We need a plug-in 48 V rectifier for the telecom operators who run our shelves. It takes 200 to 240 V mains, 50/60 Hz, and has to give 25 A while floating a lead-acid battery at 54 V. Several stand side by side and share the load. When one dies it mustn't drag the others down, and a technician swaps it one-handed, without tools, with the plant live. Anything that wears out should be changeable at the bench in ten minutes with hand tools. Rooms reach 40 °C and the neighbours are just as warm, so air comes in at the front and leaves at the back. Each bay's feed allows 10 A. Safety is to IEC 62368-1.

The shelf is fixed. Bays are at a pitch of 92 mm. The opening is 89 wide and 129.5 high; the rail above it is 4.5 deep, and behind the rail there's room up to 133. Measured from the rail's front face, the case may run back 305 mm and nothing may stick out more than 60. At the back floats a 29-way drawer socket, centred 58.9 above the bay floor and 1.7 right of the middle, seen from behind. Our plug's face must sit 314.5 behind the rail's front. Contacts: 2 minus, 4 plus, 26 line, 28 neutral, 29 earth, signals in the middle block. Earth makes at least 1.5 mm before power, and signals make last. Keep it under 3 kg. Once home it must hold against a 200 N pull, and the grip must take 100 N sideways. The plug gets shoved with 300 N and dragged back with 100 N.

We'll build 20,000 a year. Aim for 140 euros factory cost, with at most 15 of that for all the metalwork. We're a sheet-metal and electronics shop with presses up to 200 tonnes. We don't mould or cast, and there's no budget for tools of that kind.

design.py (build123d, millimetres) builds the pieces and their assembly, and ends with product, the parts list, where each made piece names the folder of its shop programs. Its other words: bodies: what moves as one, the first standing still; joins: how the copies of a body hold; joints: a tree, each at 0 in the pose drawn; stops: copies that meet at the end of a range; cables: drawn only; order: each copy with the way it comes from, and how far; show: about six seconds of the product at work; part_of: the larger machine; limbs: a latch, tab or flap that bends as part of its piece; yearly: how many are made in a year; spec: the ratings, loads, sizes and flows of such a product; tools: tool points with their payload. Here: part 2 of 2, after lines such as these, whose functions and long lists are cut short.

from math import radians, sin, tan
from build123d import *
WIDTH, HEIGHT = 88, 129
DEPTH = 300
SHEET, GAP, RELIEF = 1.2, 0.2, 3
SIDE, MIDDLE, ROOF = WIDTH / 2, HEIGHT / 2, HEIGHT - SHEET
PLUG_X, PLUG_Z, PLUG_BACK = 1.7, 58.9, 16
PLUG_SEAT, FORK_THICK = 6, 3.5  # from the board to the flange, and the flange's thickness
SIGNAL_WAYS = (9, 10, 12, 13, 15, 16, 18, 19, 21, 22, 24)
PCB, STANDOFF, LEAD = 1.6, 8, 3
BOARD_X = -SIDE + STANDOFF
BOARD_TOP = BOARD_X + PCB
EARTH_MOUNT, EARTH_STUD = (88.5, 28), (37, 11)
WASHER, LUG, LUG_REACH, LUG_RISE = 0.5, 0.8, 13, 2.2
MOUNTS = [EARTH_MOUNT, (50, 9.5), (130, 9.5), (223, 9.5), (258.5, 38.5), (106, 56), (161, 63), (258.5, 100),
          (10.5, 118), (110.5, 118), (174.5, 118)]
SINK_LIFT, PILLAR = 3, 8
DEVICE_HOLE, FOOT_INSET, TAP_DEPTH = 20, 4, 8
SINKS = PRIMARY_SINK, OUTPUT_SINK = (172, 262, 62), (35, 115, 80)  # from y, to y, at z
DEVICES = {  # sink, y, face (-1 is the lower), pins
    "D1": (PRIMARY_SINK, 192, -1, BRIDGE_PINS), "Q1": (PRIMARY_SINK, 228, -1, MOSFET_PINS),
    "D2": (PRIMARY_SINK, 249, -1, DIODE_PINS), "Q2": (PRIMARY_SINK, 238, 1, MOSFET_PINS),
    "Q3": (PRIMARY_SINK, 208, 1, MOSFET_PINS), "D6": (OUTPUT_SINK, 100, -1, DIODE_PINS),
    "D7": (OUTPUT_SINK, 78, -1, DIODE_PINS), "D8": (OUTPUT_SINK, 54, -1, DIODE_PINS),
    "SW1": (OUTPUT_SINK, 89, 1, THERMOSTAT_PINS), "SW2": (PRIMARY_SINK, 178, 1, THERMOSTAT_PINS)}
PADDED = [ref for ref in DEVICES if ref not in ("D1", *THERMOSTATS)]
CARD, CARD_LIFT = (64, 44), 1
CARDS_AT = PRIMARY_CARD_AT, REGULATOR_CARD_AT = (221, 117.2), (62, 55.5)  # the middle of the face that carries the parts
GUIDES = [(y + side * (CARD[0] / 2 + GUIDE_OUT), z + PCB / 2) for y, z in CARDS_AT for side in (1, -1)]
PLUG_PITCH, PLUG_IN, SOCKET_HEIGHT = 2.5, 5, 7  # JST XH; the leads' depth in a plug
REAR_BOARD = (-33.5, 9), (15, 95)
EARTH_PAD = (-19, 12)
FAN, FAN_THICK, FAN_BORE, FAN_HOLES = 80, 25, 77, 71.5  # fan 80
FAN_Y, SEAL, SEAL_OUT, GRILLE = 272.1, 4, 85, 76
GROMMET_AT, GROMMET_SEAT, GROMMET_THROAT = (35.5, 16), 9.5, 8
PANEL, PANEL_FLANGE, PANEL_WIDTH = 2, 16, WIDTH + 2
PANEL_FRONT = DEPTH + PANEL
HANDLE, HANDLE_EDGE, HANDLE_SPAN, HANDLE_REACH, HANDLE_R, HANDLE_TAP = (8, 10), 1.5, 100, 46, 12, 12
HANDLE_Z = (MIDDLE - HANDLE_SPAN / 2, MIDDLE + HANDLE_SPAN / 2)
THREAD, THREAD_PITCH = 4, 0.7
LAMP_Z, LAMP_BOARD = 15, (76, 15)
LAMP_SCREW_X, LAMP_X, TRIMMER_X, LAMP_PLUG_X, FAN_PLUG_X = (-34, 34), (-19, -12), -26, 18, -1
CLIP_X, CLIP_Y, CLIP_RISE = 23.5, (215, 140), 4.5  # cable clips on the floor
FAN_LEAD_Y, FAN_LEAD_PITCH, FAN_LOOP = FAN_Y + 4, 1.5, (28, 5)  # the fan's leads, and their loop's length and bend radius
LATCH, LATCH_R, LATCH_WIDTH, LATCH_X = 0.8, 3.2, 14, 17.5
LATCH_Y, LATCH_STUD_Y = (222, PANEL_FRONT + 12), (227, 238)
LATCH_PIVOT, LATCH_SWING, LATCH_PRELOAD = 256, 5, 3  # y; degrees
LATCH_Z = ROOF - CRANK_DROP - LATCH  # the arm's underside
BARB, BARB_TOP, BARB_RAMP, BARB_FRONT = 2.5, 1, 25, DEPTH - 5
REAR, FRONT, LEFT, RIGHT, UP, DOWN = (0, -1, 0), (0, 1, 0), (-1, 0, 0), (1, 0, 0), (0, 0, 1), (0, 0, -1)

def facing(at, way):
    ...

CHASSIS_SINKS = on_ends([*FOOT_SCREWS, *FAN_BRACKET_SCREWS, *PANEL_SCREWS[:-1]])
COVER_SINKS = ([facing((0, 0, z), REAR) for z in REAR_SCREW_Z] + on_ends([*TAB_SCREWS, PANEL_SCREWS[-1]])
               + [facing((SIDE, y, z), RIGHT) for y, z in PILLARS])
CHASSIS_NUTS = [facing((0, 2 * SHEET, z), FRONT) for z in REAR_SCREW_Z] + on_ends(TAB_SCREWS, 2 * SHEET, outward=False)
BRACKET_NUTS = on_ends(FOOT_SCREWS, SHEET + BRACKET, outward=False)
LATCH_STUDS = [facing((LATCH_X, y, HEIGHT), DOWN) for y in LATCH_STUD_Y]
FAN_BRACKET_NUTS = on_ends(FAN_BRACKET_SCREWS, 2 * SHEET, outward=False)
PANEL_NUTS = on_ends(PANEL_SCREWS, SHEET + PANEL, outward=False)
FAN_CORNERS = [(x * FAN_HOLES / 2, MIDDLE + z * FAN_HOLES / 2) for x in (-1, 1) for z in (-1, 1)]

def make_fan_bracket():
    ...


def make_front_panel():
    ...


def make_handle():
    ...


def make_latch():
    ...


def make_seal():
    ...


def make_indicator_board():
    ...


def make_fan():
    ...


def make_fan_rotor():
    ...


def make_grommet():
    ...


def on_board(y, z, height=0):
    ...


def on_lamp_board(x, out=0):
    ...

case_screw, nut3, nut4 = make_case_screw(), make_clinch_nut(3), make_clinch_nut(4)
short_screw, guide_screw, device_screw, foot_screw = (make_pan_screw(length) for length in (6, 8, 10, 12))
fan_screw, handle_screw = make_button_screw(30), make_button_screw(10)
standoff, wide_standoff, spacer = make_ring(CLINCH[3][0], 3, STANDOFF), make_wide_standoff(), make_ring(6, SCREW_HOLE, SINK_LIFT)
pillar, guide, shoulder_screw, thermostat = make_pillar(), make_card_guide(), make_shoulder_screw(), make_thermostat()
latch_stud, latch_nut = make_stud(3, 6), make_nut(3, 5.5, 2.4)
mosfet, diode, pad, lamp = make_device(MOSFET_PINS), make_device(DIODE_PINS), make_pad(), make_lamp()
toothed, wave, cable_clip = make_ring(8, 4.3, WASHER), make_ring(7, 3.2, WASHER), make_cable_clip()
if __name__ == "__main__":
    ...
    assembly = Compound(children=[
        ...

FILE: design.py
        *[on_board(*at) * Rot(0, 0, 180 * n) * guide for n, at in enumerate(GUIDES)],  # Card guide
        *[facing((BOARD_X, y, z), LEFT) * guide_screw for y, z in GUIDES],  # Guide screw
        Location() * make_fan_bracket(),  # Fan bracket-1
        *[facing((x, FAN_Y - SHEET, z), REAR) * nut4 for x, z in FAN_CORNERS],  # Fan nut

        facing((0, FAN_Y, MIDDLE), FRONT) * make_fan(),  # Fan-1
        facing((0, FAN_Y, MIDDLE), FRONT) * make_fan_rotor(),  # Fan rotor-1
        *[facing((x, FAN_Y + FAN_THICK, z), FRONT) * fan_screw for x, z in FAN_CORNERS],  # Fan screw
        facing((GROMMET_AT[0], FAN_Y - SHEET / 2, GROMMET_AT[1]), FRONT) * make_grommet(),  # Grommet-1
        *[Pos(CLIP_X, y, SHEET) * cable_clip for y in CLIP_Y],  # Cable clip
        Location() * make_front_panel(),  # Front panel-1
        facing((0, DEPTH, MIDDLE), REAR) * make_seal(),  # Fan seal-1
        Plane((0, PANEL_FRONT, MIDDLE), x_dir=UP, z_dir=FRONT).location * make_handle(),  # Handle-1
        *[facing((0, DEPTH - WASHER, z), REAR) * handle_screw for z in HANDLE_Z],  # Handle screw
        Pos(LATCH_X, 0, 0) * make_latch(),  # Latch-1
        *[place * latch_stud for place in LATCH_STUDS],  # Latch stud
        *[place * Pos(0, 0, SHEET + LATCH) * latch_nut for place in LATCH_STUDS],  # Latch nut
        *[facing((x, PANEL_FRONT, LAMP_Z), REAR) * standoff for x in LAMP_SCREW_X],  # Indicator standoff
        on_lamp_board(0, -PCB) * make_indicator_board(),  # Indicator board-1
        *[on_lamp_board(x) * lamp for x in LAMP_X],  # LED
        *[on_lamp_board(x, -PCB) * Rot(180, 0, 0) * short_screw for x in LAMP_SCREW_X],  # Indicator screw
    ])


def copies(name, last, first=1):
    return [f"{name}-{n}" for n in range(first, last + 1)]


def made(name, material, finish):
    return {name: {"folder": name.lower().replace(" ", "_"), "material": material, "finish": finish}}


def bought(name, what, finish="zinc steel", **more):
    return {name: {"bought": what, "finish": finish, **more}}


def thread(male, start, end, d=3, pitch=0.5):
    return {"male": male, "d": d, "pitch": pitch, "from": [0, 0, start], "to": [0, 0, end]}


def put(names, way, travel=20):
    return {"put": [names] if isinstance(names, str) else names, "from": way, "travel": travel}


def joined(names, to, how):
    return [[name, to, how] for name in names]


def put_each(names, places):
    """Screws and nuts go in along their own axes, all that point the same way in one step."""
    ways = [tuple(round(v) for v in place.z_axis.direction) for place in places]
    return [put([name for name, w in zip(names, ways) if w == way], way, 10) for way in dict.fromkeys(ways)]


NUTS = copies("Clinch nut M3", 20)
SCREWS = copies("Case screw", len(COVER_SINKS + CHASSIS_SINKS))
PINS = copies("Power pin", 4) + ["Earth pin-1"] + copies("Signal pin", len(SIGNAL_WAYS))
LINKS = copies("Busbar", 2) + copies("Mains link", 2) + ["Signal header-1"]
COILS = ["Transformer-1", "Boost choke-1", "Output choke-1"] + copies("Filter choke", 2)
DEVICE_NAMES = dict(zip(DEVICES, ["Bridge rectifier-1", "MOSFET-1", "Boost diode-1", "MOSFET-2", "MOSFET-3",
                                  "Output diode-1", "Output diode-2", "ORing diode-1", *copies("Thermostat", 2)]))
PAD_NAMES = dict(zip(PADDED, copies("Thermal pad", len(PADDED))))
WASHER_NAMES = dict(zip(DEVICES, copies("Wave washer", len(DEVICES))))
SCREW_NAMES = dict(zip(DEVICES, copies("Device screw", len(PADDED) + 1) + copies("Thermostat screw", 2)))
LAMP_PLUG_Y = PANEL_FRONT - STANDOFF - PCB - SOCKET_HEIGHT
CONNECTOR = "drawer connector 29 ways, pin half, 35 A 250 V, 2 mm lead-in"
FAN_NAME = "fan 80 x 25 12 V 6 W 60 CFM 130 Pa, ball bearing, locked-rotor signal"
ALUMINIUM, STEEL, SPRING_STEEL = "aluminium 5052-H32", "structural steel S355", "stainless spring steel 301"

def sink_steps(name, sink):
    steps = [{"put": [name]}]
    for face in (-1, 1):
        refs = [ref for ref, device in DEVICES.items() if device[0] == sink and device[2] == face]
        steps += [put([names[ref] for ref in refs if ref in names], (0, 0, face))
                  for names in (PAD_NAMES, DEVICE_NAMES, WASHER_NAMES, SCREW_NAMES) if names.keys() & refs]
    return steps


def cable(d, finish, *through):
    return {"d": d, "finish": finish, "through": [["case", at, way] for at, way in through]}


def fan_lead(pin):
    """Lies in a loop under the fan, so that the panel comes off before the plug is pulled."""
    (length, bend), y, z = FAN_LOOP, FAN_LEAD_Y - (pin - 2) * FAN_LEAD_PITCH, MIDDLE - FAN / 2
    return [((FAN_PLUG_X, y, z), DOWN), ((FAN_PLUG_X - bend, y, z - bend), LEFT),
            ((FAN_PLUG_X - length + bend, y, z - bend), LEFT), ((FAN_PLUG_X - length, y, z - 2 * bend), DOWN),
            ((FAN_PLUG_X - length + bend, y, z - 3 * bend), RIGHT), ((FAN_PLUG_X + (pin - 2) * PLUG_PITCH, LAMP_PLUG_Y, LAMP_Z), FRONT)]


def harness():
    """From the indicator board through grommet, clips and baffle, and into the plug on the regulator card's upper edge."""
    x, y, z = BOARD_TOP + CARD_LIFT + CARD[1], REGULATOR_CARD_AT[0], REGULATOR_CARD_AT[1] - SOCKET_HEIGHT / 2
    return [((LAMP_PLUG_X, LAMP_PLUG_Y, LAMP_Z), REAR), *[((GROMMET_AT[0], FAN_Y + side * 3, GROMMET_AT[1]), REAR) for side in (1, -1)],
            *[((CLIP_X, along, SHEET + CLIP_RISE), REAR) for along in (*CLIP_Y, OUTPUT_SINK[1])],
            ((x + 25, y + 5, z - 20), UP), ((x + 5, y, z), LEFT), ((x - PLUG_IN, y, z), LEFT)]


product = {
    "name": "Hot-swap telecom rectifier module, 48 V 25 A",
    "yearly": 20000,
    "part_of": "48 V rectifier shelf",
    "pieces": {
        **made("Chassis", ALUMINIUM, "aluminium"),
        **made("Cover", ALUMINIUM, "aluminium"),
        **made("Connector bracket", STEEL, "zinc steel"),
        **made("Fan bracket", ALUMINIUM, "aluminium"),
        **made("Front panel", ALUMINIUM, "light grey paint"),
        "Handle": {"folder": "handle", "material": "mild steel S235", "finish": "chrome", "threads": [
            {"male": False, "d": 4, "pitch": 0.7, "from": [x, 0, 0], "to": [x, 0, HANDLE_TAP]} for x in (-HANDLE_SPAN / 2, HANDLE_SPAN / 2)]},
        **made("Latch", SPRING_STEEL, "stainless steel"),
        **made("Air baffle", "PC V0", "black plastic"),
        **made("Fan seal", "foam", "black foam"),  # self-adhesive flame-retardant EPDM foam
        **made("Board insulator", "PC V0", "black plastic"),
        **made("Cover insulator", "PC V0", "black plastic"),
        **made("Thermal pad", "silicone", "grey rubber"),  # ceramic-filled and glass-reinforced, 2 W/mK
        **made("Primary heat sink", "aluminium 6063-T6", "aluminium"),
        **made("Output heat sink", "aluminium 6063-T6", "aluminium"),
        **made("Busbar", "copper", "tin"),
        **made("Mains link", "copper", "tin"),
        **made("Main board", "FR4", "green mask"),
        **made("Connector board", "FR4", "green mask"),
        **made("Primary card", "FR4", "green mask"),
        **made("Regulator card", "FR4", "green mask"),

        **made("Indicator board", "FR4", "green mask"),
        **bought("Connector", CONNECTOR, "black plastic", material="PBT-GF30 V0", grams=50),
        **bought("Power pin", CONNECTOR, "silver", material="brass C360"),
        **bought("Earth pin", CONNECTOR, "silver", material="brass C360"),
        **bought("Signal pin", CONNECTOR, "gold", material="brass C360"),
        **bought("X capacitor", "film capacitor 220 nF 305 V X2", "light grey plastic", grams=3),
        **bought("Signal header", "angled pin header 1 x 8, 2.54", "black plastic", material="brass C260", grams=1),
        **bought("Card header", "angled pin header 1 x 14, 2.54", "black plastic", material="brass C260", grams=1),
        **bought("Bridge rectifier", "bridge rectifier GBJ 25 A 1000 V, loss 12 W", "black plastic", grams=7),
        **bought("MOSFET", "MOSFET TO-247 650 V 47 A 100 nC, loss 12 W", "black plastic", grams=6),
        **bought("Boost diode", "SiC diode TO-247 650 V 16 A, loss 7 W", "black plastic", grams=6),
        **bought("Output diode", "ultrafast diode TO-247 400 V 60 A, loss 14 W", "black plastic", grams=6),
        **bought("ORing diode", "Schottky diode TO-247 100 V 60 A, loss 17 W", "black plastic", grams=6),
        **bought("Thermostat", "bimetal thermostat TO-220, opens at 115 C, resets by itself", "black plastic", grams=2),
        **bought("Transformer", "ferrite transformer PQ 50/50, 26:10 turns, loss 12 W", "#c9a227 plastic", grams=330),
        **bought("Boost choke", "ring choke 600 uH 12 A, loss 8 W", "copper", grams=170),
        **bought("Output choke", "ring choke 60 uH 30 A, loss 7 W", "copper", grams=170),
        **bought("Filter choke", "common-mode choke 2 x 3 mH 10 A, loss 2 W", "copper", grams=40),
        **bought("Fan", FAN_NAME, "black plastic", grams=70),
        **bought("Fan rotor", FAN_NAME, "black plastic", grams=30),
        **bought("LED", "green LED lamp T-1, 2 V 10 mA", "green clear", grams=0.2),
        **bought("Case screw", "countersunk screw ISO 7046 M3 x 6, cross recess, with locking patch", material="stainless steel 304",
                 threads=[thread(True, -1.5, -6)]),
        **bought("Clinch nut M3", "CLINCH M3"),
        **bought("Fan nut", "CLINCH M4"),
        **bought("Connector nut", "CLINCH M4"),
        **bought("Latch stud", "STUD M3x6"),
        **bought("Latch nut", "ISO4032 M3 with thread locker"),
        **bought("Board standoff", "self-clinching standoff M3 x 8, wide barrel 5.4", threads=[thread(False, STANDOFF, 0)]),
        **bought("Indicator standoff", "STANDOFF M3x8"),
        **bought("Earth stud", "STUD M4x10"),
        **bought("Toothed washer", "toothed lock washer DIN 6797 A 4.3", material="spring steel"),
        **bought("Earth lug", "ring cable lug M4, 2.5 mm2", "tin", material="copper"),
        **bought("Earth nut", "ISO4032 M4"),
        **bought("Connector screw", "drawer connector's shoulder screw M4, shoulder 10 x 3, head 14, with locking patch", "blackened steel",
                 material="bolt steel 23MnB4", threads=[thread(True, -FORK_THICK, -8, THREAD, THREAD_PITCH)]),
        **bought("Board screw", "ISO7045 M3x6 with locking patch"),
        **bought("Indicator screw", "ISO7045 M3x6 with locking patch"),
        **bought("Sink screw", "ISO7045 M3x12 with locking patch"),
        **bought("Sink spacer", "spacer 6 x 3.2 x 3", "nickel", material="brass C360"),
        **bought("Sink pillar", "insulating hexagon pillar M3 x 8, male and female", "black plastic", material="PA6-GF30 V0",
                 threads=[thread(True, 0, -6), thread(False, PILLAR, PILLAR - 5.5)]),
        **bought("Card guide", "upright card guide 36 high for a board of 1.6, tapped M3", "black plastic", material="PA6-GF30 V0",
                 threads=[thread(False, 0, TAP_DEPTH)]),
        **bought("Guide screw", "ISO7045 M3x8 with locking patch"),
        **bought("Baffle screw", "ISO7045 M3x8 with locking patch"),
        **bought("Device screw", "ISO7045 M3x10"),
        **bought("Thermostat screw", "ISO7045 M3x6"),
        **bought("Wave washer", "DIN137 M3"),
        **bought("Fan screw", "ISO7380 M4x30 with locking patch"),
        **bought("Handle screw", "ISO7380 M4x10"),
        **bought("Grommet", "slit grommet 6.4 bore, for a hole of 9.5", "black rubber", material="rubber"),
        **bought("Cable clip", "adhesive cable clip 16 x 16, for a bundle of 6", "white plastic", material="PA6 V0"),
    },
    "bodies": {"case": ["Chassis-1"], "rotor": ["Fan rotor-1"]},
    "joins": [
        *joined(NUTS[:6] + copies("Board standoff", len(MOUNTS)) + ["Earth stud-1"] + copies("Latch stud", 2), "Chassis-1", "press"),
        *joined(NUTS[6:10] + copies("Connector nut", 2), "Connector bracket-1", "press"),
        *joined(NUTS[10:14] + copies("Fan nut", 4), "Fan bracket-1", "press"),
        *joined(NUTS[14:] + copies("Indicator standoff", 2), "Front panel-1", "press"),
        ["Board insulator-1", "Chassis-1", "glue"], ["Cover insulator-1", "Cover-1", "glue"], ["Fan seal-1", "Front panel-1", "glue"],
        *joined(copies("Cable clip", len(CLIP_Y)), "Chassis-1", "glue"),
        *joined(COILS, "Main board-1", "glue"),  # silicone under the heavy parts
        *joined(PINS, "Connector-1", "press"),  # barbed, and fitted by the connector's maker
        *joined(PINS + LINKS + ["X capacitor-1"], "Connector board-1", "solder"),
        *joined(LINKS + COILS + list(DEVICE_NAMES.values()) + copies("Card header", 2), "Main board-1", "solder"),
        ["Card header-1", "Primary card-1", "solder"], ["Card header-2", "Regulator card-1", "solder"],
        *joined(copies("LED", 2), "Indicator board-1", "solder")],
    "joints": [{"name": "fan", "type": "hinge", "on": "case", "moves": "rotor", "at": [0, FAN_Y, MIDDLE], "axis": FRONT}],
    "limbs": [{"name": "latch", "of": "Latch-1", "box": [[-LATCH_WIDTH, LATCH_PIVOT, LATCH_Z - 1], [LATCH_WIDTH, LATCH_Y[1] + 1, HEIGHT + BARB + 1]],
               "at": [LATCH_X, LATCH_PIVOT, LATCH_Z], "axis": LEFT, "range": [0, LATCH_SWING]}],
    "stops": [{"joint": "latch", "at": 0, "between": ["latch", "Chassis-1"]},
              {"joint": "latch", "at": LATCH_SWING, "between": ["latch", "Front panel-1"]}],
    # Green-yellow earth lead; the fan's three leads and a sheathed eight-core 300 V cable, drawn without their plugs
    "cables": [
        cable(3, "#3f7a35 rubber", ((SHEET + WASHER + LUG_RISE - SIDE, EARTH_STUD[0] - LUG_REACH, EARTH_STUD[1]), REAR),
              ((REAR_BOARD[0][0] + 4, PLUG_BACK / 2, EARTH_PAD[1]), RIGHT), ((EARTH_PAD[0], PLUG_BACK, EARTH_PAD[1]), FRONT)),
        *[cable(1.3, f"{colour} rubber", *fan_lead(pin)) for pin, colour in enumerate(("black", "red", "yellow"), 1)],  # minus, plus, signal
        cable(4.5, "grey rubber", *harness())],
    "order": [
        {"put": ["Chassis-1"]},
        *put_each(NUTS[:6], CHASSIS_NUTS),
        put(copies("Board standoff", len(MOUNTS)) + ["Earth stud-1"], LEFT),
        put(copies("Latch stud", 2), UP), put("Latch-1", DOWN), put(copies("Latch nut", 2), DOWN),
        put("Board insulator-1", RIGHT, 100),
        {"group": "primary sink", "steps": [*sink_steps("Primary heat sink-1", PRIMARY_SINK), put("Sink pillar-1", RIGHT)]},
        {"group": "output sink", "steps": [*sink_steps("Output heat sink-1", OUTPUT_SINK), put("Sink pillar-2", RIGHT),
                                           put("Air baffle-1", FRONT), put(copies("Baffle screw", 2), FRONT)]},
        {"group": "primary card", "steps": [{"put": ["Primary card-1"]}, put("Card header-1", DOWN)]},
        {"group": "regulator card", "steps": [{"put": ["Regulator card-1"]}, put("Card header-2", DOWN)]},
        # The fork screws stay slack until the bracket's feet are screwed to the case, and the board screws are tightened last
        {"group": "rear", "steps": [
            {"put": ["Connector bracket-1"]}, *put_each(NUTS[6:10], BRACKET_NUTS), put(copies("Connector nut", 2), FRONT),
            put(["Connector-1", *PINS], REAR), put(copies("Connector screw", 2), REAR, 30),
            put("Connector board-1", FRONT), put("X capacitor-1", REAR), put(LINKS, FRONT)]},
        {"group": "power unit", "steps": [
            {"put": ["Main board-1"]}, put(copies("Card guide", 4), RIGHT), put(copies("Guide screw", 4), LEFT),
            put(COILS + copies("Sink spacer", 4), RIGHT, 80), put("@primary sink", RIGHT, 80), put("@output sink", RIGHT, 80),
            put(copies("Sink screw", 4), LEFT), put("@primary card", RIGHT, 80), put("@regulator card", RIGHT, 80), put("@rear", RIGHT, 80)]},
        put("@power unit", RIGHT, 100),
        put(copies("Board screw", len(MOUNTS)), RIGHT, 90),
        put("Toothed washer-1", RIGHT, 90), {"put": ["Earth lug-1"], "path": [[15, 0, 0], [0, 8, 0], [80, 0, 0]]},
        put("Earth nut-1", RIGHT, 90),
        {"put": copies("Cable clip", len(CLIP_Y)), "path": [[0, 0, 3], [40, 0, 0]]},
        {"group": "fan", "steps": [
            {"put": ["Fan bracket-1"]}, *put_each(NUTS[10:14], FAN_BRACKET_NUTS), put(copies("Fan nut", 4), REAR),
            put(["Fan-1", "Fan rotor-1"], FRONT, 30), put(copies("Fan screw", 4), FRONT, 40)]},
        put("@fan", FRONT, 50),
        {"group": "indicator", "steps": [{"put": ["Indicator board-1"]}, put(copies("LED", 2), FRONT)]},
        {"group": "front", "steps": [
            {"put": ["Front panel-1"]}, *put_each(NUTS[14:], PANEL_NUTS), put(copies("Indicator standoff", 2), FRONT),
            put("Handle-1", FRONT), put(copies("Toothed washer", 3, 2), REAR), put(copies("Handle screw", 2), REAR),
            put("@indicator", REAR), put(copies("Indicator screw", 2), REAR), put("Fan seal-1", REAR)]},
        put("@front", FRONT, 30),
        *put_each(SCREWS[len(COVER_SINKS):], CHASSIS_SINKS),
        put("Grommet-1", RIGHT),  # round the cable, which is then clipped and plugged in
        {"group": "cover", "steps": [{"put": ["Cover-1"]}, put("Cover insulator-1", LEFT, 60)]},
        put("@cover", RIGHT, 60),
        *put_each(SCREWS[:len(COVER_SINKS)], COVER_SINKS)],
    "show": [{"move": {"latch": LATCH_SWING}, "seconds": 1.2}, {"move": {"latch": 0}, "seconds": 0.6}, {"light": True, "seconds": 1},
             {"move": {"fan": 2880}, "seconds": 3, "steady": True}],
    "spec": {
        "size": [PANEL_WIDTH, None, HEIGHT + BARB], "grams": 2500, "volts": 230, "watts": 1510, "ip": 20,
        "mates": [["Fan-1", "fan 80"], ["Fan bracket-1", "fan 80 seat"]],
        "swap": {"pull": FRONT, "grip": "Handle-1", "release": "latch", "tools": False},
        "air": {"in": FRONT, "watts": 150, "rise": 15},
        "amps": {"Busbar-1": 25, "Busbar-2": 25, "Mains link-1": 9, "Mains link-2": 9},
        # Once the module is pulled the mains pins are dead in a second, the output pins (under 60 V) in a minute, the 390 V bus in four
        "live": {**dict.fromkeys(copies("Mains link", 2) + copies("Power pin", 4, 3), 230),
                 **dict.fromkeys(["Bridge rectifier-1", "Boost diode-1", *copies("MOSFET", 3), "Primary heat sink-1"], 390)},
        "loads": [{"on": "Handle-1", "newtons": 200, "way": FRONT}, {"on": "Handle-1", "newtons": 100, "way": RIGHT},
                  *[{"on": "Connector-1", "newtons": newtons, "way": way} for newtons, way in ((300, FRONT), (100, REAR))]]},
}
